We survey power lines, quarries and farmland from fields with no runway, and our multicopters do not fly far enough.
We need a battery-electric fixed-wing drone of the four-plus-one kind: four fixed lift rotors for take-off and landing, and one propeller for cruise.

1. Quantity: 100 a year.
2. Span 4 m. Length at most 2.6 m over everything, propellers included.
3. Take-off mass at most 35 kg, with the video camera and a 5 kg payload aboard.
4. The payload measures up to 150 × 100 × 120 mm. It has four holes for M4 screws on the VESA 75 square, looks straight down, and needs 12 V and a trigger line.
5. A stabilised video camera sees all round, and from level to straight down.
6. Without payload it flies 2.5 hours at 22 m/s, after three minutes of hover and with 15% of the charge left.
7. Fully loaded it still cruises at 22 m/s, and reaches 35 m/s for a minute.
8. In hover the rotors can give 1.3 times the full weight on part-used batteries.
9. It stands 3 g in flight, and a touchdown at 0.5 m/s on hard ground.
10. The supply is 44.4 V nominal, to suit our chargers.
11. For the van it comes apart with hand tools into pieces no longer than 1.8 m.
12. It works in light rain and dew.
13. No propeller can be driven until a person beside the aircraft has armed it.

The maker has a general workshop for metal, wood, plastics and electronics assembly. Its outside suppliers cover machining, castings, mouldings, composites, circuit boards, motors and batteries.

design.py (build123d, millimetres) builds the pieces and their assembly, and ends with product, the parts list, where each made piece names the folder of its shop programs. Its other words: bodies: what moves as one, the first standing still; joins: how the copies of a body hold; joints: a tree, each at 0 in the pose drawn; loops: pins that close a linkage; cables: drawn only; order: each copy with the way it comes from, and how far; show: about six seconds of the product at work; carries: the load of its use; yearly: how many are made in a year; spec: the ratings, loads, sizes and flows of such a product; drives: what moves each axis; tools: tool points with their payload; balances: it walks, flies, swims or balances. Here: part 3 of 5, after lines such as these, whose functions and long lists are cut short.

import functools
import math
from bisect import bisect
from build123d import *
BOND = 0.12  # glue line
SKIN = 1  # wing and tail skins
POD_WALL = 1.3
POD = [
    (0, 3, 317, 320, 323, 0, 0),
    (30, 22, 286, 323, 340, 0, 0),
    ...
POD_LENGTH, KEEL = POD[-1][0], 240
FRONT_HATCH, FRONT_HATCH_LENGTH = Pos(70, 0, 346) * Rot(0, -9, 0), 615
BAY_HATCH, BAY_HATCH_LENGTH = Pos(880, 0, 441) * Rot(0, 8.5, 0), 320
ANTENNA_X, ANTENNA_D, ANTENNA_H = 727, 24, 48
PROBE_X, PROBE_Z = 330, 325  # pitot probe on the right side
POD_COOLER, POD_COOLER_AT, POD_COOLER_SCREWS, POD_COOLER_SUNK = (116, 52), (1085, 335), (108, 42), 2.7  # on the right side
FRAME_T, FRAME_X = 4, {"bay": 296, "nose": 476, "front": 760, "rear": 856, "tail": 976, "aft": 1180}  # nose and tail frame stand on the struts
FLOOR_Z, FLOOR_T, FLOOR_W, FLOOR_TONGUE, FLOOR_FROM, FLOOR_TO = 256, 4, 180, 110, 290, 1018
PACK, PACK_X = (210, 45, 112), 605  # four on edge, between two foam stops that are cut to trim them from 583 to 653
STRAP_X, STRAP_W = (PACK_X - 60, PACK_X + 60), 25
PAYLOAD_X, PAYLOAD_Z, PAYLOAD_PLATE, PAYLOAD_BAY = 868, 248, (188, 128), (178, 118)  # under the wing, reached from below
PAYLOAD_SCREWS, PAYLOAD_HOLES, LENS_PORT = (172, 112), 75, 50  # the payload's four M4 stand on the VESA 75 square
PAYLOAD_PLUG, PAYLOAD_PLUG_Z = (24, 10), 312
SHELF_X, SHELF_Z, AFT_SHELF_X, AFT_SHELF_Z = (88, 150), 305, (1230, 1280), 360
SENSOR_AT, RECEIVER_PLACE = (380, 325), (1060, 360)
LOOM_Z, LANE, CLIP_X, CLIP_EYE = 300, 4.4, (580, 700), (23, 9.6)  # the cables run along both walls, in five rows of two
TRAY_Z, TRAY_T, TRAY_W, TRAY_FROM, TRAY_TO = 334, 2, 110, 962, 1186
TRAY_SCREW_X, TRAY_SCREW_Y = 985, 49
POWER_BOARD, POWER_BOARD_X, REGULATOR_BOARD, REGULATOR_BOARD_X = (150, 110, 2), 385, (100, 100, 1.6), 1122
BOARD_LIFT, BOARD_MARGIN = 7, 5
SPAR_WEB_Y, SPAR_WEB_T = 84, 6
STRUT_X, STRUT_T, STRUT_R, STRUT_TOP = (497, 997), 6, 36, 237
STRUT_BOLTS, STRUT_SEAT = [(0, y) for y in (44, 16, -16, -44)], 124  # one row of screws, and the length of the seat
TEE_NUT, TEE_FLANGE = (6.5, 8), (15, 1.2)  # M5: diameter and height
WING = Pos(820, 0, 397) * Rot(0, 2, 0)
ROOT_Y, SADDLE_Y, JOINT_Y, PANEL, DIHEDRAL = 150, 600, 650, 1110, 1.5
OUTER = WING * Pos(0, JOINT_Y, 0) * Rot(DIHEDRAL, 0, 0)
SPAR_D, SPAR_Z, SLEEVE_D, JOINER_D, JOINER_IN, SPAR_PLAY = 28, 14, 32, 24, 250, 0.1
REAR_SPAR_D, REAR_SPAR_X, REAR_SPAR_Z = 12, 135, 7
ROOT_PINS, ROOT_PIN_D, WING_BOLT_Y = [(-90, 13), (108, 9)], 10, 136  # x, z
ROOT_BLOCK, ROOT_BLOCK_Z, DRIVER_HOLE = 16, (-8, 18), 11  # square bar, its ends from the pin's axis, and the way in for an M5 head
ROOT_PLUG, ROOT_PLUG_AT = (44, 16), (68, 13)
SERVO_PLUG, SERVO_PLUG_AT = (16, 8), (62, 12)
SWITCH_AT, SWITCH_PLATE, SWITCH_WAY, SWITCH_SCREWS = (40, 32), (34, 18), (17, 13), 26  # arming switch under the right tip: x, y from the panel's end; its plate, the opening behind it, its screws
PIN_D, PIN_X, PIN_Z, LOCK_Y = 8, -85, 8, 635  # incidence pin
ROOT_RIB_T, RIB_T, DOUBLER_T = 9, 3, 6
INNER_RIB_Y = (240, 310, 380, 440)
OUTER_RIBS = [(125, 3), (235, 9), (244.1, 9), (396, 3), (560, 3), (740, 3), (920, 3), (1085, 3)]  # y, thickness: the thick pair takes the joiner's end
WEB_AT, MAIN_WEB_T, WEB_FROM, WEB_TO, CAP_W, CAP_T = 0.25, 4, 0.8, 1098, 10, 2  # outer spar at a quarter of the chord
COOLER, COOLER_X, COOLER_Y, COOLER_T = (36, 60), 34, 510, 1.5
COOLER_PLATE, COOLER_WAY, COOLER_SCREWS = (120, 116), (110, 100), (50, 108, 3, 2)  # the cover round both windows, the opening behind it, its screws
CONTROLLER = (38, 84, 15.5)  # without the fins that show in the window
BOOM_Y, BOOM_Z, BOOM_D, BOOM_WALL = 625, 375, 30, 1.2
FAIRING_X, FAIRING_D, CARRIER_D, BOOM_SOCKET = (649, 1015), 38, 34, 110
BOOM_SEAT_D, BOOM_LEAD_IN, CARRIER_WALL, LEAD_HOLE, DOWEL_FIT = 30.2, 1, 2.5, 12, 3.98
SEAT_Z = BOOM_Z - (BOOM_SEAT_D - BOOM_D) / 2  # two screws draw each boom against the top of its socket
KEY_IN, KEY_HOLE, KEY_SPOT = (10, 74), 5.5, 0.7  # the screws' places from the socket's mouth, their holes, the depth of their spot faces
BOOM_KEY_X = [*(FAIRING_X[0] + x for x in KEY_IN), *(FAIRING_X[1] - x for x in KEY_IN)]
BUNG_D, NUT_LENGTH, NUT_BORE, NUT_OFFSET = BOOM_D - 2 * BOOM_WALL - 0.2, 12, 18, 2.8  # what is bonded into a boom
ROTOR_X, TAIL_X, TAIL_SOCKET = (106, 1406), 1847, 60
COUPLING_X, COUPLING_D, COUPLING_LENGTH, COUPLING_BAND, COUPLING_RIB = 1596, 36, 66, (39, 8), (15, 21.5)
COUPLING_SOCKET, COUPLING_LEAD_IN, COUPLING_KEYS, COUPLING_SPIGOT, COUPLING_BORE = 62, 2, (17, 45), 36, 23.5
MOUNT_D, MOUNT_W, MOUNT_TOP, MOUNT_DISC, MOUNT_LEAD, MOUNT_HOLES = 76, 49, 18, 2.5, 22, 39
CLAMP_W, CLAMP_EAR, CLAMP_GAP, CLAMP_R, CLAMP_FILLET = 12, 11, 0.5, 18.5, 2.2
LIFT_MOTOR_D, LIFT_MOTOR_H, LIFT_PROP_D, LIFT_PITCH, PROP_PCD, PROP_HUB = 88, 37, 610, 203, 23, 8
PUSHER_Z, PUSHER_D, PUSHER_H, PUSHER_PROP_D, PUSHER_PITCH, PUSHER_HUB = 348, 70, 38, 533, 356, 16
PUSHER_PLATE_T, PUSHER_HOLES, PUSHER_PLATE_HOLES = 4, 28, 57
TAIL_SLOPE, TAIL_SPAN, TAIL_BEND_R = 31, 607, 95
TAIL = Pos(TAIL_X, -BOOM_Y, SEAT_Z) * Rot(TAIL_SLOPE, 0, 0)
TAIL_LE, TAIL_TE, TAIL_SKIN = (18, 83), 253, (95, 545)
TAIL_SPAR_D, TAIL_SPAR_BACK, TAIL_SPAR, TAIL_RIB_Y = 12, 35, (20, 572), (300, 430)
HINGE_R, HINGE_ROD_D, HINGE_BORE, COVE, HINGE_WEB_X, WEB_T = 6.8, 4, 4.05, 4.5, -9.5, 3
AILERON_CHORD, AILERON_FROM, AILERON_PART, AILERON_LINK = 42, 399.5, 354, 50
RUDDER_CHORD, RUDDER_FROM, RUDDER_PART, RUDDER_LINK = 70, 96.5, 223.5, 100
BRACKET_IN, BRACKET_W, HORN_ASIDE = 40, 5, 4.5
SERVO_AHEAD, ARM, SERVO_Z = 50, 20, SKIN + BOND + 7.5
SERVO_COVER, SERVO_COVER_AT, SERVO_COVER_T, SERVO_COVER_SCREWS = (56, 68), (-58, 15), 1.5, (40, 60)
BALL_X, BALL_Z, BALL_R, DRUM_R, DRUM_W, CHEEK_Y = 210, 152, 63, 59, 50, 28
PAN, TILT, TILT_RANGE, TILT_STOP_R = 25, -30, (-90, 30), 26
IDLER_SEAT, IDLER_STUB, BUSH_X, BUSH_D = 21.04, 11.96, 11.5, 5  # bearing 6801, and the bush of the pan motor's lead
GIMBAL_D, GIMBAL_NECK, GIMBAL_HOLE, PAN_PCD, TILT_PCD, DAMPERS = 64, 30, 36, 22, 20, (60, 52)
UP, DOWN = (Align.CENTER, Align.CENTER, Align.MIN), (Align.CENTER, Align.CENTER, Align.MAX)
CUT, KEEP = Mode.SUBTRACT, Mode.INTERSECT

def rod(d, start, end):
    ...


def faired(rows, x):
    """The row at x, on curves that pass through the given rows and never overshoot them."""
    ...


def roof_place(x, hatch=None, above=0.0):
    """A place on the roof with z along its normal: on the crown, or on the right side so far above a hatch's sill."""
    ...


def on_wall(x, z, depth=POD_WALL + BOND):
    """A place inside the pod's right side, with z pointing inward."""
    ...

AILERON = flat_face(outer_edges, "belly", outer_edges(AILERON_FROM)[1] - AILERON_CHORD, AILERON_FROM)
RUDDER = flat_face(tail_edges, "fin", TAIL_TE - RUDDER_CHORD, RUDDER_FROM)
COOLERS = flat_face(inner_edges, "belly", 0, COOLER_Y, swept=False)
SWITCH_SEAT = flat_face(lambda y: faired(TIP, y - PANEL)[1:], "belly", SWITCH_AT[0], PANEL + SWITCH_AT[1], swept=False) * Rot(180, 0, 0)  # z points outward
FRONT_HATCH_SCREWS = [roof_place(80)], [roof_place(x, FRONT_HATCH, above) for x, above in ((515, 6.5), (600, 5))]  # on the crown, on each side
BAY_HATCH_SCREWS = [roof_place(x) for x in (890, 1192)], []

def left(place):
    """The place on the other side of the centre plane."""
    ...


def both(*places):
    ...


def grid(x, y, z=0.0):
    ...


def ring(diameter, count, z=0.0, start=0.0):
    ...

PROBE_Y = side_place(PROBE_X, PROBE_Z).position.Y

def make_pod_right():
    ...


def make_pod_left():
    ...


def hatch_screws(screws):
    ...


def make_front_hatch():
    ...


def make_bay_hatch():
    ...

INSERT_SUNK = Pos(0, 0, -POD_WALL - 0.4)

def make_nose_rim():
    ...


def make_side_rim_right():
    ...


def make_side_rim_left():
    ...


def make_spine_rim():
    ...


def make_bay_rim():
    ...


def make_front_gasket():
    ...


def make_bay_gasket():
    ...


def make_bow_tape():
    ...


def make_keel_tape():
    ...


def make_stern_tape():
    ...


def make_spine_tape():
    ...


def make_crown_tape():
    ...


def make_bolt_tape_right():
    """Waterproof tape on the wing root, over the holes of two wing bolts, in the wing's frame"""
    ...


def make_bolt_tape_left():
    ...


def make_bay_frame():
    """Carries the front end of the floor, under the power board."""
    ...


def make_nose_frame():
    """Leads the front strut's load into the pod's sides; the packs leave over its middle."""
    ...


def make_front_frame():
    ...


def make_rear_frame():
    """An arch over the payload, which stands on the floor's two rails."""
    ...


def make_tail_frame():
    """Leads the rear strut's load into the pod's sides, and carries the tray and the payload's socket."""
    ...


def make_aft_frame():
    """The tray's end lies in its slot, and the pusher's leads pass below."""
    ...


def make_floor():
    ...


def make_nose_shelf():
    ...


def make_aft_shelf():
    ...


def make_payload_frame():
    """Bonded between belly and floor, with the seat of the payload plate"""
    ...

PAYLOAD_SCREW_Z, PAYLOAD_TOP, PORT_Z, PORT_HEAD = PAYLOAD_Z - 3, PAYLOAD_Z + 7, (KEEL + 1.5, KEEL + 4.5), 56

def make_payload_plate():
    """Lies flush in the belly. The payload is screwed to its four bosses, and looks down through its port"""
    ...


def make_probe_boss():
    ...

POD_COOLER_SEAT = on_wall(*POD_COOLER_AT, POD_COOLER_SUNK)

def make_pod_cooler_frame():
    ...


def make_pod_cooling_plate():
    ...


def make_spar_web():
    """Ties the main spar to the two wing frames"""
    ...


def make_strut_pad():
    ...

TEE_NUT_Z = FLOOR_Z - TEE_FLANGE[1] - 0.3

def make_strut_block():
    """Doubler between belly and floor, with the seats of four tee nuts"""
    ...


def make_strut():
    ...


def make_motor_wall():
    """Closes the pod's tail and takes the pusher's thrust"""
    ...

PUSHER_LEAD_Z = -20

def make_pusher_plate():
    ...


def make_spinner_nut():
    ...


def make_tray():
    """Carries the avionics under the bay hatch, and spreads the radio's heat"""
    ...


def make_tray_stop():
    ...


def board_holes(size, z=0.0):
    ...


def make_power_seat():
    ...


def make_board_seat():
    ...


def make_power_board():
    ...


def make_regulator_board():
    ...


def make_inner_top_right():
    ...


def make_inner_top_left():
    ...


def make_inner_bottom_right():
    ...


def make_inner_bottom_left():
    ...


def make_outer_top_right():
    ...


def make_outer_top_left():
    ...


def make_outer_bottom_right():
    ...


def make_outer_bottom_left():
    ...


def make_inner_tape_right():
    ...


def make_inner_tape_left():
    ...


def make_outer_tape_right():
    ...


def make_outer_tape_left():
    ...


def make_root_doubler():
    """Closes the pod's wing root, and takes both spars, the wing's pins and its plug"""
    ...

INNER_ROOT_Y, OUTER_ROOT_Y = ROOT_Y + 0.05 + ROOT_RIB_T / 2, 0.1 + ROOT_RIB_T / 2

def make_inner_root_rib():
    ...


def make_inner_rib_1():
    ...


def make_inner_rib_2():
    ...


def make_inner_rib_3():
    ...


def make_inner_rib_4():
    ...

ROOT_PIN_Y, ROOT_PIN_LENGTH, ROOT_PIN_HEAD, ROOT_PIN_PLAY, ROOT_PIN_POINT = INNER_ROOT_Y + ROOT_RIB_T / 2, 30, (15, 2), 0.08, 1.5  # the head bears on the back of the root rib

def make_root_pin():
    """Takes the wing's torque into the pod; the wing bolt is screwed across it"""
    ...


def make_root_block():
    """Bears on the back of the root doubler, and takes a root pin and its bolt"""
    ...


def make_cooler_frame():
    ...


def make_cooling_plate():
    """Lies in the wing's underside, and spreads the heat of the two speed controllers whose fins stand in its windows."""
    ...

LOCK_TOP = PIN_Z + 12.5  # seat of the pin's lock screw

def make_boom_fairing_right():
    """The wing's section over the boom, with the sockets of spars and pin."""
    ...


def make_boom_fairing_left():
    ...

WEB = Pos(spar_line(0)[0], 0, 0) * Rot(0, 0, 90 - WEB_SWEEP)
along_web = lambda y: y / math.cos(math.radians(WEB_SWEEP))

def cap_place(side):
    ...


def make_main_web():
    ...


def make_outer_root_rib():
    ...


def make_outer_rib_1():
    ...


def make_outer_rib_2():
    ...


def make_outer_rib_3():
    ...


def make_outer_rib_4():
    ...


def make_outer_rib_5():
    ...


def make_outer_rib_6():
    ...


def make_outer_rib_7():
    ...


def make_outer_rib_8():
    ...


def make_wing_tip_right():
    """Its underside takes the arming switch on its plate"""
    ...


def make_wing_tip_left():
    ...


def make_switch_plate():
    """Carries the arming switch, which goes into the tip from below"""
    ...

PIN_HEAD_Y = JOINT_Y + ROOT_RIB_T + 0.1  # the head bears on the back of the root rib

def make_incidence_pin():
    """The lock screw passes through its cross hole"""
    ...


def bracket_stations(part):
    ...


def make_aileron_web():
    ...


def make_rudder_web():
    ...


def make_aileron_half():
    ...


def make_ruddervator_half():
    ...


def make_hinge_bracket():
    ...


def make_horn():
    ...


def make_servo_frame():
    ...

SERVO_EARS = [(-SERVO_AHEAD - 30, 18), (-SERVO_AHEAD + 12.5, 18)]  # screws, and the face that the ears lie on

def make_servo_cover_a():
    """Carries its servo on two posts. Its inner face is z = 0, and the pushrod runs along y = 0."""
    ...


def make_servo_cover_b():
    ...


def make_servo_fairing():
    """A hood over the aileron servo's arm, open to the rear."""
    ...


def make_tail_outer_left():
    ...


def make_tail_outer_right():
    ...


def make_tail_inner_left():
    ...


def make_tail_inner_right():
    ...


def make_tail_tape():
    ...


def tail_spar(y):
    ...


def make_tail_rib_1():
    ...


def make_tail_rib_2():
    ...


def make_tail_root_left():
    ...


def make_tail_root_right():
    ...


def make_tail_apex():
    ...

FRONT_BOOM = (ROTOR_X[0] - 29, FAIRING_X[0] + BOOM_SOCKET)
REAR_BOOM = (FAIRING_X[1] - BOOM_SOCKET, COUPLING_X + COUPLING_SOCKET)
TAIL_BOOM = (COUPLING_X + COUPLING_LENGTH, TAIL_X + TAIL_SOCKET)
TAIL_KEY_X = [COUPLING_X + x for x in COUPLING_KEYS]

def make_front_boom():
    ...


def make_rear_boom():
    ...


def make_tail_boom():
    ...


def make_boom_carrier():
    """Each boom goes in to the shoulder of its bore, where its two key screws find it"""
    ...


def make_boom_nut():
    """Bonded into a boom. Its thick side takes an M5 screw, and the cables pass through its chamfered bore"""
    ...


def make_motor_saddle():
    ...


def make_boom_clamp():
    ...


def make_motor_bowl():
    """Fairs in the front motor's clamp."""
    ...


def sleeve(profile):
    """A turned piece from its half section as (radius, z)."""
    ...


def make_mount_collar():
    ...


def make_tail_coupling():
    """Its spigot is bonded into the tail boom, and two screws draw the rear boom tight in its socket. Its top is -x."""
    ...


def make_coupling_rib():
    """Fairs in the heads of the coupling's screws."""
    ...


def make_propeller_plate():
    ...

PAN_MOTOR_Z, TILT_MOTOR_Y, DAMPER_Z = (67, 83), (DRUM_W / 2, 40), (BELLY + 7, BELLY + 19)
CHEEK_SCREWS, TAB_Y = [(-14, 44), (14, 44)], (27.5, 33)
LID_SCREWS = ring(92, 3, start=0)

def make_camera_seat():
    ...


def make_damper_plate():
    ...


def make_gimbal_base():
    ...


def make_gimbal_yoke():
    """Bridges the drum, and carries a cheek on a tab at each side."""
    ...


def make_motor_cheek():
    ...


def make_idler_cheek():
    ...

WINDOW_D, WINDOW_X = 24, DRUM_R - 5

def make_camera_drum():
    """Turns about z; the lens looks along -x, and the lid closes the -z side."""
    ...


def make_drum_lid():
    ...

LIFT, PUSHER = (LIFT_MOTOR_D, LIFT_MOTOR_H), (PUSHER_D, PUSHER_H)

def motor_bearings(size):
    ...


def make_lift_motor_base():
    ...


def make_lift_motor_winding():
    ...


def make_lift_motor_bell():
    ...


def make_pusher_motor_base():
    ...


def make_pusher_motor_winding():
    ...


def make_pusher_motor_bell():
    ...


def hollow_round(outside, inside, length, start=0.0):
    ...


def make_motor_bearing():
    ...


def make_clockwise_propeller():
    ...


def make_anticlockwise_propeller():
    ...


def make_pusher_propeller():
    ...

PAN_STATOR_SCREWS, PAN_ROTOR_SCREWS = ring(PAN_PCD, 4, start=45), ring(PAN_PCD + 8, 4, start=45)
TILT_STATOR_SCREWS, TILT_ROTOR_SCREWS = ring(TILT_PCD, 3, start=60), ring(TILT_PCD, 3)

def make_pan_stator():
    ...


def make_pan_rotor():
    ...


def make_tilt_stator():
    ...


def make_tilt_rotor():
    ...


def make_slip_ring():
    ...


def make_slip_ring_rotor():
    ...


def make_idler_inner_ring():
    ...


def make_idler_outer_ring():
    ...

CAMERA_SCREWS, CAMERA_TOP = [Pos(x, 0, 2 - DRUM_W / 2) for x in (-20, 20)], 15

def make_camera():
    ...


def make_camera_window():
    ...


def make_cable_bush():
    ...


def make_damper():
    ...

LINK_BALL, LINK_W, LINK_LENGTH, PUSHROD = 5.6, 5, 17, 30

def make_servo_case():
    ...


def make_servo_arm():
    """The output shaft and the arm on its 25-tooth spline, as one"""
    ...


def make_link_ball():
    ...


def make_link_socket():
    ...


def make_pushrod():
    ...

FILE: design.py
# ---------------------------------------------------------------- bought: carbon tube and rod, along y, and strip, along x
def carbon(d, bore, length):
    with BuildPart() as tube:
        with BuildSketch(Plane.XZ):
            Circle(d / 2)
            if bore:
                Circle(bore / 2, mode=CUT)
        extrude(amount=length / 2, both=True)
        chamfer([rim for rim in edges().filter_by(GeomType.CIRCLE) if rim.radius > d / 2 - 0.1], 0.4)
    return tube.part


SLEEVE_LENGTH = 490
TAIL_SPAR_ENDS = [tail_spar(y) for y in TAIL_SPAR]


def make_main_spar():
    return carbon(SPAR_D, JOINER_D + SPAR_PLAY, 2 * (JOINT_Y - 8) - 0.4)


def make_spar_sleeve():
    return carbon(SLEEVE_D, SPAR_D + SPAR_PLAY, SLEEVE_LENGTH)


def make_rear_spar():
    return carbon(REAR_SPAR_D, REAR_SPAR_D - 2, 2 * JOINT_Y - 1)


def make_wing_joiner():
    return carbon(JOINER_D, JOINER_D - 4, 2 * JOINER_IN)


def make_tail_spar():
    return carbon(TAIL_SPAR_D, TAIL_SPAR_D - 2, (TAIL_SPAR_ENDS[1] - TAIL_SPAR_ENDS[0]).length)


def make_aileron_rod():
    return carbon(HINGE_ROD_D, 0, 2 * AILERON_PART - 50)


def make_rudder_rod():
    return carbon(HINGE_ROD_D, 0, 2 * RUDDER_PART - 50)


def make_spar_cap():
    with BuildPart() as strip:
        Box(along_web(WEB_TO - WEB_FROM), CAP_W, CAP_T)
    return strip.part


AUTOPILOT, PAD_T, RADIO, RECEIVER, GNSS = (44, 84, 18), 5, (44, 70, 14), (18, 40, 9), (36, 12)
AIRSPEED_SENSOR, GIMBAL_CONTROLLER, GYRO, AUTOPILOT_SOCKETS = (24, 18, 10), (16, 36, 6), (12, 14, 3), (28, 16)


def housing(size, radius=2):
    with BuildPart() as box:
        with BuildSketch():
            RectangleRounded(*size[:2], radius)
        extrude(amount=size[2])
        chamfer(edges().group_by(Axis.Z)[-1], 0.8)
    return box.part


def make_speed_controller():
    """Its block of pin fins stands in a window of the cooling plate."""
    with BuildPart() as controller:
        add(housing(CONTROLLER))
        with BuildSketch():
            RectangleRounded(COOLER[0] - 0.6, COOLER[1] - 0.6, 2.7)
        extrude(amount=-COOLER_T)
        with BuildSketch(Plane.XY.offset(-COOLER_T)):
            Rectangle(COOLER[0] - 3, COOLER[1] - 3)
            with GridLocations(6, 6, 5, 9):
                Rectangle(3, 3, mode=CUT)
        extrude(amount=6, mode=CUT)
    return controller.part


def make_autopilot():
    with BuildPart() as autopilot:
        add(housing(AUTOPILOT, 5))
        with Locations((0, 0, AUTOPILOT[2])):  # its sockets
            with GridLocations(*AUTOPILOT_SOCKETS, 2, 5):
                Box(4.5, 12, 4, align=DOWN, mode=CUT)
    return autopilot.part


def make_autopilot_pad():
    return housing((AUTOPILOT[0] - 4, AUTOPILOT[1] - 8, PAD_T))


def make_radio():
    return housing(RADIO, 3)


def make_receiver():
    return housing(RECEIVER)


def make_airspeed_sensor():
    return housing(AIRSPEED_SENSOR)


def make_gimbal_controller():
    return housing(GIMBAL_CONTROLLER)


def make_camera_gyro():
    return housing(GYRO, 1)


def make_cable_clip():
    with BuildPart() as clip:
        Box(20, 28, 1.2, align=UP)
        Box(8, CLIP_EYE[0] + 2.4, CLIP_EYE[1] + 2.4, align=UP)
        with Locations((0, 0, 1.2)):
            Box(8, *CLIP_EYE, align=UP, mode=CUT)
    return clip.part


def make_satellite_receiver():
    with BuildPart() as puck:
        Cylinder(GNSS[0] / 2, GNSS[1], align=UP)
        fillet(edges().group_by(Axis.Z)[-1], 4)
    return puck.part


def make_battery():
    with BuildPart() as pack:
        Box(*PACK, align=UP)
        fillet(edges().filter_by(Axis.X), 3)
        with BuildSketch(Plane.XZ):  # its handle
            with Locations((0, PACK[2])):
                RectangleRounded(80, 40, 14)
                RectangleRounded(77, 37, 12.5, mode=CUT)
        extrude(amount=8, both=True)
    return pack.part


STOP_X = (FRAME_X["nose"] + FRAME_T / 2, PACK_X - PACK[0] / 2), (PACK_X + PACK[0] / 2, FRAME_X["front"] - FRAME_T / 2)


def foam_stop(span):
    return housing((span[1] - span[0], 170, 28))


def make_battery_stop():
    return foam_stop(STOP_X[0])


def make_rear_stop():
    return foam_stop(STOP_X[1])


def make_strap():
    """Hook-and-loop, round the floor and the packs. It stays in the pod, and opens on top."""
    inside = (FLOOR_W, FLOOR_T + PACK[2])
    with BuildPart() as strap:
        with BuildSketch(Plane.YZ):
            RectangleRounded(inside[0] + 2.4, inside[1] + 2.4, 1.2)
            Rectangle(*inside, mode=CUT)
        extrude(amount=STRAP_W / 2, both=True)
    return strap.part


def make_hatch_pull():
    with BuildPart() as pull:
        with BuildSketch(Plane.YZ):
            Polygon((-5, 0), (5, 0), (5, 1), (1.5, 2), (3.5, 6.5), (-3.5, 6.5), (-1.5, 2), (-5, 1), align=None)
        extrude(amount=12, both=True)
    return pull.part


def make_port_plug():
    """Snaps into the lens port while no payload looks through it."""
    r, (low, high) = LENS_PORT / 2 - 0.05, PORT_Z
    return sleeve([(0, low - 1.3), (PORT_HEAD / 2, low - 1.3), (PORT_HEAD / 2, low), (r, low), (r, high), (r + 0.4, high), (r - 0.6, high + 2.5), (r - 1.2, high + 2.5), (r - 1.2, low), (0, low)])


def make_antenna():
    with BuildPart() as antenna:
        Cylinder(ANTENNA_D / 2, ANTENNA_H, align=UP)
        fillet(edges().group_by(Axis.Z)[-1], 7)
        Cylinder(3, 15, align=DOWN)
    return antenna.part


PROBE_OUT, PROBE_IN, PROBE_LENGTH, STATIC_AHEAD = 35, 12, 110, 74
NIPPLE_IN, NIPPLE_Z = PROBE_IN + 5, (2.2, -2.2)  # for the hoses of total and static pressure


def make_pitot_probe():
    """Its tip takes the total pressure, and a ring of holes takes the static pressure into a jacket round the bore."""
    axis = Pos(0, PROBE_OUT, 0) * Rot(0, -90, 0)
    with BuildPart() as probe:
        add(rod(8, (0, -PROBE_IN, 0), (0, PROBE_OUT + 4, 0)))
        add(rod(6, (0, PROBE_OUT, 0), (-PROBE_LENGTH, PROBE_OUT, 0)))
        add(rod(2, (2.5, PROBE_OUT, 0), (-PROBE_LENGTH, PROBE_OUT, 0)), mode=CUT)
        add(hollow_round(4.6, 3, STATIC_AHEAD, 1).moved(axis), mode=CUT)
        with Locations(*[axis * hole for hole in ring(3.6, 4, STATIC_AHEAD, 45)]):
            Cylinder(0.5, 2, rotation=(0, 90, 0), align=UP, mode=CUT)
        for z, end in zip(NIPPLE_Z, ((1.5, PROBE_OUT, 0), (-2.2, PROBE_OUT - 1.8, 0))):
            add(rod(2.5, (0, -NIPPLE_IN, z), (0, -PROBE_IN, z)))
            add(rod(1.4, (0, -NIPPLE_IN - 1, z), end), mode=CUT)
    return probe.part


def make_arming_switch():
    with BuildPart() as switch:
        Box(13, 8, 10, align=DOWN)
        Cylinder(3, 9, align=UP)
        add(rod(2.6, (0, 0, 8), (1.4, 0, 19)))
        with Locations((-4, 0, -10), (4, 0, -10)):
            Box(0.8, 2, 4, align=DOWN)
    return switch.part


def connector(size, radius, length, nose, contacts):
    """A socket below z = 0 if the nose is negative, or else a plug above it whose nose reaches into the socket."""
    side = 1 if nose > 0 else -1
    with BuildPart() as half:
        with BuildSketch():
            RectangleRounded(*size, radius)
        extrude(amount=side * length)
        with BuildSketch():
            RectangleRounded(size[0] - 3 - 0.3 * side, size[1] - 3 - 0.3 * side, radius)
        extrude(amount=-abs(nose), mode=Mode.ADD if side > 0 else CUT)
        for x, y, d in contacts:
            if side > 0:
                add(rod(d, (x, y, -nose), (x, y, 0)), mode=CUT)
            else:
                add(rod(d - 0.04, (x, y, nose - 1), (x, y, -1.5)))
    return half.part


ROOT_CONTACTS = [(-14, 0, 6), (14, 0, 6), *((x, y, 1.2) for y in (-2, 2) for x in (-6, -3, 0, 3, 6))]  # x, y, diameter
SERVO_CONTACTS = [*((x, -1.1, 1) for x in (-3, 0, 3)), *((x, 1.1, 1) for x in (-4.5, -1.5, 1.5, 4.5))]  # the second row is the arming switch's


def make_root_socket():
    return connector(ROOT_PLUG, 3, 12, -7.5, ROOT_CONTACTS)


def make_root_plug():
    return connector(ROOT_PLUG, 3, 10, 7, ROOT_CONTACTS)


def make_servo_socket():
    return connector(SERVO_PLUG, 0.5, 9, -6, SERVO_CONTACTS)


def make_servo_plug():
    return connector(SERVO_PLUG, 0.5, 10, 5.5, SERVO_CONTACTS)


def make_payload_socket():
    return connector(PAYLOAD_PLUG, 2, 12, -6, [(2.5 * k - 8.75, 0, 1) for k in range(8)])


def make_boom_socket():
    return sleeve([(0, -10), (BUNG_D / 2, -10), (BUNG_D / 2, 0), (6.2, 0), (6.2, -7), (0, -7)])


def make_boom_plug():
    return sleeve([(0, -6.5), (6, -6.5), (6, 1), (COUPLING_BORE / 2 - 0.1, 1), (COUPLING_BORE / 2 - 0.1, 11), (0, 11)])


PHASE_PINS, PHASE_BODY, PHASE_FLOAT = ring(16, 3), 11, 0.2  # on either side of the boom's end; the contacts float, and carry no load
PHASE_KEYING = (15, 45)  # the front and the rear pair are turned so far, and the left ones the other way: no boom fits another's socket
PHASE_CONTACTS = [*((pin, 5) for pin in PHASE_PINS), *((Pos(0, y, 0), 1) for y in (-2.5, 0, 2.5))]


def make_phase_socket():
    with BuildPart() as socket:
        Cylinder(CARRIER_D / 2 - CARRIER_WALL - 0.1, PHASE_BODY, align=DOWN)
        for place, d in PHASE_CONTACTS:
            with Locations(place):
                Cylinder(d / 2 + PHASE_FLOAT, PHASE_BODY - 2, align=DOWN, mode=CUT)
    return socket.part


def make_phase_plug():
    with BuildPart() as plug:
        with Locations((0, 0, 0.5)):
            Cylinder(BUNG_D / 2, PHASE_BODY - 0.5, align=UP)
        for place, d in PHASE_CONTACTS:
            with Locations(place * Pos(0, 0, 0.5)):
                Cylinder(d / 2, PHASE_BODY - 2.5, align=DOWN)
        chamfer([rim for rim in edges().group_by(Axis.Z)[0] if rim.radius > 1], 1.2)
    return plug.part


def make_lead_bush():
    return hollow_round(LEAD_HOLE, LEAD_HOLE - 2, 6, -6)


# ---------------------------------------------------------------- bought: fasteners, with plain threads at the major diameter
CAP_HEADS, BUTTON_HEADS, PAN_HEADS = {3: 5.5, 4: 7}, {2.5: (4.7, 1.4), 3: (5.7, 1.65), 4: (7.6, 2.2), 5: (9.5, 2.75)}, {2.2: (4.2, 1.8), 2.9: (5.5, 2.4)}


def screw(d, length, head, key):
    with BuildPart() as bolt:
        add(sleeve([(0, -length), (d / 2, -length), (d / 2, 0), *head, (0, head[-1][1])]))
        with BuildSketch(Plane.XY.offset(head[-1][1])):
            RegularPolygon(key / 2, 6, major_radius=False)
        extrude(amount=-0.55 * head[-1][1], mode=CUT)
    return bolt.part


def make_cap_screw(d, length):  # ISO 4762
    r = CAP_HEADS[d] / 2
    return screw(d, length, [(r, 0), (r, 0.9 * d), (0.9 * r, d)], 0.8 * d)


def make_button_screw(d, length):  # ISO 7380
    across, tall = BUTTON_HEADS[d]
    return screw(d, length, [(across / 2, 0), (across / 2, 0.15 * tall), (0.4 * across, 0.65 * tall), (0.24 * across, tall)], 0.6 * d)


def make_tapping_screw(d, length):
    across, tall = PAN_HEADS[d]
    return screw(d, length, [(across / 2, 0), (across / 2, 0.6 * tall), (across / 3, tall)], 0.7 * d)


def make_insert(d, length):
    return hollow_round(d + 1, d, length, -length)


def make_nut(d, flats, tall):
    with BuildPart() as nut:
        with BuildSketch():
            RegularPolygon(flats / 2, 6, major_radius=False)
            Circle(d / 2, mode=CUT)
        extrude(amount=tall)
    return nut.part


def make_dowel():  # ISO 2338
    with BuildPart() as dowel:
        Cylinder(2, 6, align=UP)
    return dowel.part


def make_tee_nut():
    (d, length), (flange, thick) = TEE_NUT, TEE_FLANGE
    return sleeve([(2.5, -length), (d / 2, -length), (d / 2, 0), (flange / 2, 0), (flange / 2, thick), (2.5, thick)])


# ---------------------------------------------------------------- places: right before left, and front before rear
def on_inner(*places):
    return both(*[WING * place for place in places])


def on_outer(*places):
    return both(*[OUTER * place for place in places])


def on_tail(*places):
    return [*(left(TAIL * place) for place in places), *(TAIL * place for place in places)]


def on_booms(*places):
    return both(*[Pos(0, BOOM_Y, BOOM_Z) * place for place in places])


def on_seats(*places):
    return both(*[Pos(0, BOOM_Y, SEAT_Z) * place for place in places])


def on_rotors(*places):
    return on_booms(*[Pos(x, 0, 0) * Rot(0, 0, turn) * place for x, turn in zip(ROTOR_X, (0, 180)) for place in places])


def on_links(*places):
    """In the plane of each pushrod: both ailerons, then both ruddervators."""
    return [*on_outer(*[AILERON * Pos(0, AILERON_LINK, 0) * place for place in places]), *on_tail(*[RUDDER * Pos(0, RUDDER_LINK, 0) * place for place in places])]


def on_hinges(along):
    return [*on_outer(*[AILERON * Pos(0, y, HINGE_R) for y in along(AILERON_PART)]), *on_tail(*[RUDDER * Pos(0, y, HINGE_R) for y in along(RUDDER_PART)])]


def within(frames, places, then=Location()):
    return [frame * place * then for frame in frames for place in places]


HERE, FLIP, TO_X, TO_Y, FROM_Y = Location(), Rot(180, 0, 0), Rot(0, 90, 0), Rot(-90, 0, 0), Rot(90, 0, 0)
FRAMES = {name: Plane.YZ.offset(x).location for name, x in FRAME_X.items()}
STRUTS = [Pos(x, 0, 0) for x in STRUT_X]

HATCH_SCREWS = [*hatch_screws(FRONT_HATCH_SCREWS), *hatch_screws(BAY_HATCH_SCREWS)]
DECK, TRAY_TOP = FLOOR_Z + FLOOR_T, TRAY_Z + TRAY_T
TRAY_SCREWS = [Pos(TRAY_SCREW_X, y, TRAY_Z) for y in (TRAY_SCREW_Y, -TRAY_SCREW_Y)]
BOARDS, BOARD_SIZES = [Pos(POWER_BOARD_X, 0, DECK + BOARD_LIFT) * Rot(0, 0, 180), Pos(REGULATOR_BOARD_X, 0, TRAY_TOP + BOARD_LIFT)], (POWER_BOARD, REGULATOR_BOARD)
BOARD_INSERTS = [board * hole for board, size in zip(BOARDS, BOARD_SIZES) for hole in board_holes(size)]
BOARD_SCREWS = [board * hole for board, size in zip(BOARDS, BOARD_SIZES) for hole in board_holes(size, size[2])]
AUTOPILOT_AT, RADIO_AT, RECEIVER_AT = Pos(986, 0, TRAY_TOP), Pos(1042, 0, TRAY_TOP), left(on_wall(*RECEIVER_PLACE) * Rot(0, 0, 90))
GNSS_AT = [Pos(sum(span) / 2, 0, z + RIB_T) for span, z in ((SHELF_X, SHELF_Z), (AFT_SHELF_X, AFT_SHELF_Z))]
AIRSPEED_AT, PUSHER_CONTROLLER_AT, CLIPS = on_wall(*SENSOR_AT), POD_COOLER_SEAT * Rot(0, 0, 90), [on_wall(x, LOOM_Z, POD_WALL + 2 * BOND) for x in CLIP_X]
HATCH_PULLS = [roof_place(x, sill, 14) * Pos(0, 0, BOND / 2) for x, sill in ((558, FRONT_HATCH), (1000, BAY_HATCH))]  # on the right side
PACKS, PAYLOAD = [Pos(PACK_X, PACK[1] * (1.5 - k), DECK) for k in range(4)], Pos(PAYLOAD_X, 0, 0)
PAYLOAD_MATE = Pos(FRAME_X["tail"] - 8, 0, PAYLOAD_PLUG_Z) * Rot(0, -90, 0) * Rot(0, 0, 90)
STRUT_HOLES = within(STRUTS, [Pos(*at) for at in STRUT_BOLTS])
PHASE_ENDS = [Pos(FRONT_BOOM[1], 0, 0) * Rot(0, 0, 180) * TO_X, Pos(REAR_BOOM[0], 0, 0) * TO_X]
PHASE_MATES = [end * Rot(0, 0, turn) for end, turn in zip(PHASE_ENDS, PHASE_KEYING)]
COUPLING_AT = Pos(COUPLING_X, 0, 0) * TO_X
SWITCH_PLACE = OUTER * SWITCH_SEAT
SWITCH = SWITCH_PLACE * Pos(0, 0, -COOLER_T)
ANTENNA = Pos(ANTENNA_X, 0, faired(POD, ANTENNA_X)[4])
PUSHER_WALL = Plane.YZ.offset(POD_LENGTH + 0.2).location * Pos(0, PUSHER_Z, 0)
PUSHER_MOTOR = PUSHER_WALL * Pos(0, 0, PUSHER_PLATE_T)
DOUBLER_Y = ROOT_Y - DOUBLER_T / 2
ROOT_BLOCKS = [Pos(x, WING_BOLT_Y, z) for x, z in ROOT_PINS]
COOLER_SEATS = [COOLERS * Pos(x, 0, SKIN + BOND) for x in (-COOLER_X, COOLER_X)]
COOLER_HOLES = [hole * Pos(0, 0, -COOLER_T) for hole in GridLocations(*COOLER_SCREWS).local_locations]
LOCK_SEAT = Pos(PIN_X, LOCK_Y, LOCK_TOP)
ROOT_MATE, SERVO_MATE = Pos(ROOT_PLUG_AT[0], ROOT_Y, ROOT_PLUG_AT[1]) * TO_Y, Pos(SERVO_PLUG_AT[0], JOINT_Y - 0.3, SERVO_PLUG_AT[1]) * TO_Y
TAIL_SPAR_AT = Pos((TAIL_SPAR_ENDS[0] + TAIL_SPAR_ENDS[1]) / 2) * Rot(0, 0, -math.degrees(math.atan2(TAIL_LE[1] - TAIL_LE[0], TAIL_SPAN)))
WEB_FACE = Pos(HINGE_WEB_X - WEB_T / 2, 0, 0) * Rot(0, 0, 90)
MOTOR, PROPELLER = Pos(0, 0, MOUNT_TOP), Pos(0, 0, MOUNT_TOP + LIFT_MOTOR_H)
COVER, SERVO = Pos(0, 0, SKIN + BOND), Pos(-SERVO_AHEAD, 0, SERVO_Z) * TO_Y
LINK_PINS = [Pos(-SERVO_AHEAD, 0, SERVO_Z - ARM), Pos(0, 0, HINGE_R - ARM)]
LINK_SLOPE = Rot(0, math.degrees(math.atan2(SERVO_Z - HINGE_R, SERVO_AHEAD)), 0)
LINK_MIDDLE = Pos((LINK_PINS[0].position + LINK_PINS[1].position) / 2) * LINK_SLOPE
GIMBAL = Pos(BALL_X, 0, BALL_Z)
YOKE = GIMBAL * Rot(0, 0, PAN)
DRUM = YOKE * Rot(0, TILT, 0) * TO_Y
CHEEKS = [YOKE * Plane((0, 0, 0), x_dir=(0, 0, 1), z_dir=(0, side, 0)).location for side in (1, -1)]
IDLER = CHEEKS[1] * Pos(0, 0, CHEEK_Y + 0.2)
GYRO_AT = Pos(20, 0, CAMERA_TOP)


def copies(piece, places):
    return [place * piece for place in places]


if __name__ == "__main__":
    m3_insert, m4_insert, m3x8, m4x10, m25x6 = make_insert(3, 4), make_insert(4, 8), make_button_screw(3, 8), make_button_screw(4, 10), make_button_screw(2.5, 6)
    m3x6, tapping, bearing, controller = make_button_screw(3, 6), make_tapping_screw(2.2, 6.5), make_motor_bearing(), make_speed_controller()
    m5x10 = make_button_screw(5, 10)
    inner, outer, tail, links = on_inner(HERE), on_outer(HERE), on_tail(HERE), on_links(COVER)
    assembly = Compound(
        children=[
            HERE * make_pod_right(),  # Pod right-1
            HERE * make_pod_left(),  # Pod left-1
            FRONT_HATCH * make_front_hatch(),  # Front hatch-1
            BAY_HATCH * make_bay_hatch(),  # Bay hatch-1
            FRONT_HATCH * make_nose_rim(),  # Nose rim-1
            FRONT_HATCH * make_side_rim_right(),  # Side rim right-1
            FRONT_HATCH * make_side_rim_left(),  # Side rim left-1
            FRONT_HATCH * make_spine_rim(),  # Spine rim-1
            BAY_HATCH * make_bay_rim(),  # Bay rim-1
            FRONT_HATCH * make_front_gasket(),  # Front gasket-1
            BAY_HATCH * make_bay_gasket(),  # Bay gasket-1
            *copies(make_hatch_pull(), HATCH_PULLS),  # Hatch pull
            HERE * make_bow_tape(),  # Bow tape-1
            HERE * make_keel_tape(),  # Keel tape-1
            HERE * make_stern_tape(),  # Stern tape-1
            HERE * make_spine_tape(),  # Spine tape-1
            HERE * make_crown_tape(),  # Crown tape-1
            *copies(m3_insert, within(HATCH_SCREWS, [INSERT_SUNK])),  # Hatch insert
            *copies(m3x6, HATCH_SCREWS),  # Hatch screw
            FRAMES["bay"] * make_bay_frame(),  # Bay frame-1
            FRAMES["nose"] * make_nose_frame(),  # Nose frame-1
            FRAMES["front"] * make_front_frame(),  # Front frame-1
            FRAMES["rear"] * make_rear_frame(),  # Rear frame-1
            FRAMES["tail"] * make_tail_frame(),  # Tail frame-1
            FRAMES["aft"] * make_aft_frame(),  # Aft frame-1
            Pos(0, 0, FLOOR_Z) * make_floor(),  # Floor-1
            Pos(0, 0, SHELF_Z) * make_nose_shelf(),  # Nose shelf-1
            Pos(0, 0, AFT_SHELF_Z) * make_aft_shelf(),  # Aft shelf-1
            PAYLOAD * make_payload_frame(),  # Payload frame-1
            *copies(m4_insert, within([PAYLOAD], grid(*PAYLOAD_SCREWS, PAYLOAD_Z), FLIP)),  # Frame insert
            PAYLOAD * make_payload_plate(),  # Payload plate-1
            *copies(m4_insert, within([PAYLOAD], grid(PAYLOAD_HOLES, PAYLOAD_HOLES, PAYLOAD_TOP))),  # Payload insert
            *copies(m4x10, within([PAYLOAD], grid(*PAYLOAD_SCREWS, PAYLOAD_SCREW_Z), FLIP)),  # Payload screw
            PAYLOAD * make_port_plug(),  # Port plug-1
            PAYLOAD_MATE * make_payload_socket(),  # Payload socket-1
            *copies(make_spar_web(), both(Pos(0, SPAR_WEB_Y, 0))),  # Spar web
            *copies(make_root_doubler(), on_inner(Pos(0, DOUBLER_Y, 0))),  # Root doubler
            *copies(make_root_block(), on_inner(*ROOT_BLOCKS)),  # Root block
            *copies(make_root_socket(), on_inner(ROOT_MATE)),  # Root socket
            *copies(make_strut(), STRUTS),  # Strut
            *copies(make_strut_pad(), STRUTS),  # Strut pad
            *copies(make_strut_block(), STRUTS),  # Strut block
            *copies(make_tee_nut(), within(STRUT_HOLES, [Pos(0, 0, TEE_NUT_Z)])),  # Tee nut
            *copies(make_button_screw(5, 25), within(STRUT_HOLES, [Pos(0, 0, STRUT_TOP - STRUT_T)], FLIP)),  # Strut screw
            Pos(0, 0, TRAY_Z) * make_tray(),  # Tray-1
            Pos(TRAY_SCREW_X, 0, TRAY_Z) * make_tray_stop(),  # Tray stop-1
            *copies(m3_insert, TRAY_SCREWS),  # Tray insert
            *copies(m3x6, within(TRAY_SCREWS, [Pos(0, 0, TRAY_T)])),  # Tray screw
            BOARDS[0] * Pos(0, 0, -BOARD_LIFT) * make_power_seat(),  # Power seat-1
            BOARDS[1] * Pos(0, 0, -BOARD_LIFT) * make_board_seat(),  # Board seat-1
            *copies(m3_insert, BOARD_INSERTS),  # Board insert
            BOARDS[0] * make_power_board(),  # Power board-1
            BOARDS[1] * make_regulator_board(),  # Regulator board-1
            *copies(m3x6, BOARD_SCREWS),  # Board screw
            AUTOPILOT_AT * make_autopilot_pad(),  # Autopilot pad-1
            AUTOPILOT_AT * Pos(0, 0, PAD_T) * make_autopilot(),  # Autopilot-1
            RADIO_AT * make_radio(),  # Data radio-1
            RECEIVER_AT * make_receiver(),  # Receiver-1
            *copies(make_satellite_receiver(), GNSS_AT),  # Satellite receiver
            AIRSPEED_AT * make_airspeed_sensor(),  # Airspeed sensor-1
            Pos(PROBE_X, PROBE_Y, PROBE_Z) * make_pitot_probe(),  # Pitot probe-1
            HERE * make_probe_boss(),  # Probe boss-1
            *copies(make_cable_clip(), both(*CLIPS)),  # Cable clip
            SWITCH * make_arming_switch(),  # Arming switch-1
            SWITCH_PLACE * make_nut(6, 10, 3),  # Switch nut-1
            SWITCH_PLACE * make_switch_plate(),  # Switch plate-1
            *copies(tapping, within([SWITCH_PLACE], [Pos(x, 0, 0) for x in (-SWITCH_SCREWS / 2, SWITCH_SCREWS / 2)])),  # Switch screw
            ANTENNA * make_antenna(),  # Antenna-1
            ANTENNA * Pos(0, 0, -7) * FLIP * make_nut(6, 10, 5.2),  # Antenna nut-1
            *copies(make_battery(), PACKS),  # Battery
            Pos(sum(STOP_X[0]) / 2, 0, DECK) * make_battery_stop(),  # Battery stop-1
            Pos(sum(STOP_X[1]) / 2, 0, DECK) * make_rear_stop(),  # Rear stop-1
            *copies(make_strap(), [Pos(x, 0, (FLOOR_Z + DECK + PACK[2]) / 2) for x in STRAP_X]),  # Strap
            HERE * make_motor_wall(),  # Motor wall-1
            *copies(m4_insert, within([PUSHER_WALL], grid(PUSHER_PLATE_HOLES, PUSHER_PLATE_HOLES))),  # Wall insert
            PUSHER_WALL * make_pusher_plate(),  # Pusher plate-1
            *copies(m4x10, within([PUSHER_MOTOR], grid(PUSHER_PLATE_HOLES, PUSHER_PLATE_HOLES))),  # Wall screw
            *copies(m4x10, within([PUSHER_WALL], grid(PUSHER_HOLES, PUSHER_HOLES), FLIP)),  # Pusher screw
            PUSHER_MOTOR * make_pusher_motor_base(),  # Pusher motor base-1
            PUSHER_MOTOR * make_pusher_motor_winding(),  # Pusher motor winding-1
            *copies(bearing, within([PUSHER_MOTOR], motor_bearings(PUSHER))),  # Pusher motor bearing
            PUSHER_MOTOR * make_pusher_motor_bell(),  # Pusher motor bell-1
            PUSHER_MOTOR * Pos(0, 0, PUSHER_H) * make_pusher_propeller(),  # Pusher propeller-1
            PUSHER_MOTOR * Pos(0, 0, PUSHER_H + PUSHER_HUB) * make_spinner_nut(),  # Spinner nut-1
            PUSHER_CONTROLLER_AT * controller,  # Pusher controller-1
            POD_COOLER_SEAT * make_pod_cooler_frame(),  # Pod cooler frame-1
            POD_COOLER_SEAT * make_pod_cooling_plate(),  # Pod cooling plate-1
            *copies(tapping, within([POD_COOLER_SEAT], grid(*POD_COOLER_SCREWS, -COOLER_T), FLIP)),  # Pod cooler screw
            *copies(make_lead_bush(), [*on_rotors(Pos(MOUNT_LEAD, 0, MOUNT_TOP)), PUSHER_MOTOR * Pos(0, PUSHER_LEAD_Z, 0)]),  # Lead bush
            WING * Pos(0, 0, SPAR_Z) * make_main_spar(),  # Main spar-1
            WING * Pos(REAR_SPAR_X, 0, REAR_SPAR_Z) * make_rear_spar(),  # Rear spar-1
            inner[0] * make_inner_top_right(),  # Inner top skin right-1
            inner[1] * make_inner_top_left(),  # Inner top skin left-1
            inner[0] * make_inner_bottom_right(),  # Inner bottom skin right-1
            inner[1] * make_inner_bottom_left(),  # Inner bottom skin left-1
            inner[0] * make_inner_tape_right(),  # Inner tape right-1
            inner[1] * make_inner_tape_left(),  # Inner tape left-1
            inner[0] * make_bolt_tape_right(),  # Bolt tape right-1
            inner[1] * make_bolt_tape_left(),  # Bolt tape left-1
            *copies(make_inner_root_rib(), on_inner(Pos(0, INNER_ROOT_Y, 0))),  # Inner root rib
            *copies(make_inner_rib_1(), on_inner(Pos(0, INNER_RIB_Y[0], 0))),  # First inner rib
            *copies(make_inner_rib_2(), on_inner(Pos(0, INNER_RIB_Y[1], 0))),  # Second inner rib
            *copies(make_inner_rib_3(), on_inner(Pos(0, INNER_RIB_Y[2], 0))),  # Third inner rib
            *copies(make_inner_rib_4(), on_inner(Pos(0, INNER_RIB_Y[3], 0))),  # Fourth inner rib
            *copies(make_spar_sleeve(), on_inner(Pos(0, ROOT_Y + 0.5 + SLEEVE_LENGTH / 2, SPAR_Z))),  # Spar sleeve
            *copies(make_root_plug(), on_inner(ROOT_MATE * Pos(0, 0, 0.05))),  # Root plug
            *copies(make_root_pin(), on_inner(*[Pos(x, ROOT_PIN_Y, z) * FROM_Y for x, z in ROOT_PINS])),  # Root pin
            *copies(make_button_screw(5, 25), on_inner(*within(ROOT_BLOCKS, [Pos(0, 0, ROOT_BLOCK_Z[1])]))),  # Wing bolt
            *copies(make_cooler_frame(), on_inner(COOLERS * COVER)),  # Cooler frame
            *copies(make_cooling_plate(), on_inner(COOLERS * COVER)),  # Cooling plate
            *copies(controller, on_inner(*COOLER_SEATS)),  # Lift controller
            *copies(tapping, on_inner(*within([COOLERS * COVER], COOLER_HOLES, FLIP))),  # Cooler screw
            inner[0] * make_boom_fairing_right(),  # Boom fairing right-1
            inner[1] * make_boom_fairing_left(),  # Boom fairing left-1
            *copies(make_boom_carrier(), on_seats(Pos(FAIRING_X[0], 0, 0))),  # Boom carrier
            *copies(make_phase_socket(), on_seats(*PHASE_MATES)),  # Phase socket
            *copies(make_phase_plug(), on_booms(*PHASE_MATES)),  # Phase plug
            *copies(make_boom_nut(), on_booms(*[Pos(x, 0, BOOM_D / 2 - BOOM_WALL - BUNG_D / 2) * TO_X for x in BOOM_KEY_X + TAIL_KEY_X])),  # Boom nut
            *copies(m5x10, on_seats(*[Pos(x, 0, CARRIER_D / 2 - KEY_SPOT) for x in BOOM_KEY_X])),  # Key screw
            *copies(make_insert(4, 6), on_inner(LOCK_SEAT)),  # Lock insert
            *copies(make_cap_screw(4, 16), on_inner(LOCK_SEAT)),  # Lock screw
            *copies(make_servo_socket(), on_inner(SERVO_MATE)),  # Servo socket
            *copies(make_servo_plug(), on_inner(SERVO_MATE * Pos(0, 0, 0.1))),  # Servo plug
            outer[0] * make_outer_top_right(),  # Outer top skin right-1
            outer[1] * make_outer_top_left(),  # Outer top skin left-1
            outer[0] * make_outer_bottom_right(),  # Outer bottom skin right-1
            outer[1] * make_outer_bottom_left(),  # Outer bottom skin left-1
            outer[0] * make_outer_tape_right(),  # Outer tape right-1
            outer[1] * make_outer_tape_left(),  # Outer tape left-1
            outer[0] * make_wing_tip_right(),  # Wing tip right-1
            outer[1] * make_wing_tip_left(),  # Wing tip left-1
            *copies(make_main_web(), on_outer(WEB)),  # Main web
            *copies(make_spar_cap(), on_outer(cap_place(1), cap_place(-1))),  # Spar cap
            *copies(make_outer_root_rib(), on_outer(Pos(0, OUTER_ROOT_Y, 0))),  # Outer root rib
            *copies(make_outer_rib_1(), on_outer(Pos(0, OUTER_RIBS[0][0], 0))),  # First outer rib
            *copies(make_outer_rib_2(), on_outer(Pos(0, OUTER_RIBS[1][0], 0))),  # Second outer rib
            *copies(make_outer_rib_3(), on_outer(Pos(0, OUTER_RIBS[2][0], 0))),  # Third outer rib
            *copies(make_outer_rib_4(), on_outer(Pos(0, OUTER_RIBS[3][0], 0))),  # Fourth outer rib
            *copies(make_outer_rib_5(), on_outer(Pos(0, OUTER_RIBS[4][0], 0))),  # Fifth outer rib
            *copies(make_outer_rib_6(), on_outer(Pos(0, OUTER_RIBS[5][0], 0))),  # Sixth outer rib
            *copies(make_outer_rib_7(), on_outer(Pos(0, OUTER_RIBS[6][0], 0))),  # Seventh outer rib
            *copies(make_outer_rib_8(), on_outer(Pos(0, OUTER_RIBS[7][0], 0))),  # Eighth outer rib
            *copies(make_wing_joiner(), on_inner(Pos(0, JOINT_Y, SPAR_Z))),  # Wing joiner
            *copies(make_incidence_pin(), on_inner(Pos(PIN_X, PIN_HEAD_Y, PIN_Z) * FROM_Y)),  # Incidence pin
            *copies(make_aileron_web(), on_outer(AILERON * WEB_FACE)),  # Aileron web
            *copies(make_rudder_web(), on_tail(RUDDER * WEB_FACE)),  # Ruddervator web
            *copies(make_aileron_half(), on_hinges(lambda part: (part / 2, 1.5 * part))[:4]),  # Aileron half
            *copies(make_ruddervator_half(), on_hinges(lambda part: (part / 2, 1.5 * part))[4:]),  # Ruddervator half
            *copies(make_aileron_rod(), on_hinges(lambda part: [part])[:2]),  # Aileron hinge rod
            *copies(make_rudder_rod(), on_hinges(lambda part: [part])[2:]),  # Ruddervator hinge rod
            *copies(make_hinge_bracket(), on_hinges(bracket_stations)),  # Hinge bracket
            *copies(make_horn(), on_links(Pos(0, HORN_ASIDE, 0))),  # Horn
            *copies(m3_insert, on_links(LINK_PINS[1] * FROM_Y * Pos(0, 0, -LINK_W / 2))),  # Horn insert
            *copies(make_servo_frame(), on_links(COVER * Pos(*SERVO_COVER_AT))),  # Servo frame
            *copies(make_servo_cover_a(), [links[0], links[3]]),  # Servo cover A
            *copies(make_servo_cover_b(), [links[1], links[2]]),  # Servo cover B
            *copies(tapping, on_links(*within([COVER * Pos(*SERVO_COVER_AT)], grid(*SERVO_COVER_SCREWS, -SERVO_COVER_T), FLIP))),  # Cover screw
            *copies(make_servo_fairing(), on_links(COVER * Pos(-SERVO_AHEAD, 1, -SERVO_COVER_T))[:2]),  # Servo fairing
            *copies(make_servo_case(), on_links(SERVO)),  # Servo case
            *copies(make_servo_arm(), on_links(SERVO * Rot(0, 0, 90))),  # Servo arm
            *copies(tapping, on_links(*[Pos(x, y - 2, SERVO_Z) * FROM_Y for x, y in SERVO_EARS])),  # Servo screw
            *copies(make_link_ball(), on_links(*within(LINK_PINS, [FROM_Y]))),  # Link ball
            *copies(make_link_socket(), on_links(*[pin * LINK_SLOPE * FROM_Y * Rot(0, 0, turn) for pin, turn in zip(LINK_PINS, (0, 180))])),  # Link socket
            *copies(make_pushrod(), on_links(LINK_MIDDLE * TO_X * Pos(0, 0, PUSHROD / 2))),  # Pushrod
            *copies(make_nut(3, 5.5, 2.4), on_links(*[pin * LINK_SLOPE * turn * Pos(0, 0, LINK_LENGTH) for pin, turn in zip(LINK_PINS, (TO_X, TO_X * FLIP))])),  # Pushrod nut
            *copies(m3x8, on_links(*within(LINK_PINS, [FROM_Y * Pos(0, 0, LINK_W / 2)]))),  # Link screw
            tail[0] * make_tail_outer_right(),  # Tail outer skin right-1
            tail[1] * make_tail_outer_left(),  # Tail outer skin left-1
            tail[0] * make_tail_inner_right(),  # Tail inner skin right-1
            tail[1] * make_tail_inner_left(),  # Tail inner skin left-1
            *copies(make_tail_tape(), [tail[0] * FLIP, tail[1]]),  # Tail tape
            tail[0] * make_tail_root_right(),  # Tail root right-1
            tail[1] * make_tail_root_left(),  # Tail root left-1
            Pos(TAIL_X, 0, SEAT_Z) * make_tail_apex(),  # Tail apex-1
            *copies(make_tail_spar(), on_tail(TAIL_SPAR_AT)),  # Tail spar
            *copies(make_tail_rib_1(), on_tail(Pos(0, TAIL_RIB_Y[0], 0))),  # Lower tail rib
            *copies(make_tail_rib_2(), on_tail(Pos(0, TAIL_RIB_Y[1], 0))),  # Upper tail rib
            *copies(make_front_boom(), on_booms(Pos(FRONT_BOOM[0], 0, 0))),  # Front boom
            *copies(make_rear_boom(), on_booms(Pos(REAR_BOOM[0], 0, 0))),  # Rear boom
            *copies(make_tail_boom(), on_seats(Pos(TAIL_BOOM[0], 0, 0))),  # Tail boom
            *copies(make_mount_collar(), on_booms(Pos(ROTOR_X[0] + 42.2, 0, 0) * TO_X)),  # Mount collar
            *copies(make_tail_coupling(), on_seats(COUPLING_AT)),  # Tail coupling
            *copies(make_coupling_rib(), on_seats(COUPLING_AT)),  # Coupling rib
            *copies(m5x10, on_seats(*[Pos(x, 0, COUPLING_D / 2 - KEY_SPOT) for x in TAIL_KEY_X])),  # Coupling screw
            *copies(make_boom_socket(), on_booms(Pos(REAR_BOOM[1], 0, 0) * TO_X)),  # Boom socket
            *copies(make_boom_plug(), on_seats(Pos(REAR_BOOM[1], 0, 0) * TO_X)),  # Boom plug
            *copies(make_motor_saddle(), on_rotors(HERE)),  # Motor saddle
            *copies(make_dowel(), on_rotors(Pos(-MOUNT_LEAD, 0, MOUNT_TOP - 6))),  # Saddle dowel
            *copies(make_boom_clamp(), on_rotors(Pos(-MOUNT_HOLES / 2, 0, 0), Pos(MOUNT_HOLES / 2, 0, 0))),  # Boom clamp
            *copies(make_cap_screw(4, 35), on_rotors(*within(grid(MOUNT_HOLES, MOUNT_HOLES, -CLAMP_EAR), [FLIP]))),  # Mount screw
            *copies(make_motor_bowl(), on_rotors(HERE)[::2]),  # Motor bowl
            *copies(make_lift_motor_base(), on_rotors(MOTOR)),  # Lift motor base
            *copies(make_lift_motor_winding(), on_rotors(MOTOR)),  # Lift motor winding
            *copies(bearing, on_rotors(*within([MOTOR], motor_bearings(LIFT)))),  # Lift motor bearing
            *copies(make_lift_motor_bell(), on_rotors(MOTOR)),  # Lift motor bell
            *copies(make_anticlockwise_propeller(), on_rotors(PROPELLER)[::3]),  # Anticlockwise propeller
            *copies(make_clockwise_propeller(), on_rotors(PROPELLER)[1:3]),  # Clockwise propeller
            *copies(make_propeller_plate(), on_rotors(PROPELLER * Pos(0, 0, PROP_HUB))),  # Propeller plate
            *copies(make_button_screw(3, 16), on_rotors(*within([PROPELLER], ring(PROP_PCD, 4, PROP_HUB + 2)))),  # Propeller screw
            Pos(BALL_X, 0, 0) * make_camera_seat(),  # Camera seat-1
            *copies(m3_insert, within([GIMBAL], grid(*DAMPERS, DAMPER_Z[0]))),  # Seat insert
            *copies(make_damper(), within([GIMBAL], grid(*DAMPERS, DAMPER_Z[0]))),  # Damper
            GIMBAL * Pos(0, 0, DAMPER_Z[1]) * make_damper_plate(),  # Damper plate-1
            *copies(m3x6, within([GIMBAL], grid(*DAMPERS, DAMPER_Z[1] + 2))),  # Damper screw
            GIMBAL * Pos(BUSH_X, 0, DAMPER_Z[1] + 2) * make_cable_bush(),  # Cable bush-1
            GIMBAL * Pos(-25, 0, DAMPER_Z[1] + 2) * make_gimbal_controller(),  # Gimbal controller-1
            GIMBAL * make_gimbal_base(),  # Gimbal base-1
            *copies(make_cap_screw(3, 30), within([GIMBAL * Pos(0, 0, DAMPER_Z[1] + 2)], PAN_STATOR_SCREWS)),  # Pan screw
            GIMBAL * Pos(0, 0, PAN_MOTOR_Z[1]) * make_pan_stator(),  # Pan stator-1
            YOKE * Pos(0, 0, PAN_MOTOR_Z[0]) * make_pan_rotor(),  # Pan rotor-1
            GIMBAL * make_slip_ring(),  # Slip ring-1
            YOKE * make_slip_ring_rotor(),  # Slip ring rotor-1
            YOKE * make_gimbal_yoke(),  # Gimbal yoke-1

            *copies(m3x8, within([YOKE * Pos(0, 0, PAN_MOTOR_Z[0] - 4)], PAN_ROTOR_SCREWS, FLIP)),  # Yoke screw
            CHEEKS[0] * make_motor_cheek(),  # Motor cheek-1
            CHEEKS[1] * make_idler_cheek(),  # Idler cheek-1
            *copies(make_tapping_screw(2.9, 9.5), within(CHEEKS, [Pos(z, x, TAB_Y[1] + 4) for x, z in CHEEK_SCREWS])),  # Cheek screw
            CHEEKS[0] * Pos(0, 0, TILT_MOTOR_Y[1]) * make_tilt_stator(),  # Tilt stator-1
            DRUM * Pos(0, 0, TILT_MOTOR_Y[0]) * make_tilt_rotor(),  # Tilt rotor-1
            *copies(m25x6, within([CHEEKS[0] * Pos(0, 0, TILT_MOTOR_Y[1] + 2.5)], TILT_STATOR_SCREWS)),  # Stator screw
            *copies(m25x6, within([DRUM * Pos(0, 0, TILT_MOTOR_Y[0] - 2.5)], TILT_ROTOR_SCREWS, FLIP)),  # Drum screw
            IDLER * make_idler_outer_ring(),  # Idler outer ring-1
            IDLER * make_idler_inner_ring(),  # Idler inner ring-1
            DRUM * make_camera_drum(),  # Camera drum-1
            DRUM * make_drum_lid(),  # Drum lid-1
            *copies(tapping, within([DRUM * Pos(0, 0, -DRUM_W / 2)], LID_SCREWS, FLIP)),  # Lid screw
            DRUM * make_camera(),  # Camera-1
            DRUM * GYRO_AT * make_camera_gyro(),  # Camera gyro-1
            *copies(m25x6, within([DRUM * Pos(0, 0, -2)], CAMERA_SCREWS, FLIP)),  # Camera screw
            DRUM * Pos(-WINDOW_X, 0, 0) * Rot(0, -90, 0) * make_camera_window(),  # Camera window-1
        ]
    )


# ---------------------------------------------------------------- product
SIDES, ROTORS = ("right", "left"), ("front right rotor", "rear right rotor", "front left rotor", "rear left rotor")
FLAPS = ("right aileron", "left aileron", "right ruddervator", "left ruddervator")
FLAP_RANGES = ([-22, 28], [-22, 28], [-28, 20], [-28, 20])  # trailing edge down is positive
ORDINALS = ("First", "Second", "Third", "Fourth", "Fifth", "Sixth", "Seventh", "Eighth")
INNER_RIBS = [f"{ordinal} inner rib" for ordinal in ORDINALS[: len(INNER_RIB_Y)]]
ASA, PLY, NYLON, ALLOY, SHEET = "ASA", "plywood", "PA12", "aluminium 6061-T6", "aluminium 5052-H32"
WHITE, BLACK, ANODISED, CARBON = "white paint", "#1c1c1e paint", "black anodised", "#202022 plastic"
PITCH = {2.5: 0.45, 3: 0.5, 4: 0.7, 5: 0.8, 6: 1, 8: 1.25}


def xyz(vector):
    return [round(c, 4) for c in vector]


def nth(name, k=0, count=1):
    """The copies of a piece in the k-th wing, rotor or linkage, which has so many of them."""
    return [f"{name}-{k * count + i + 1}" for i in range(count)]


def one(name, k=0):
    return f"{name}-{k + 1}"
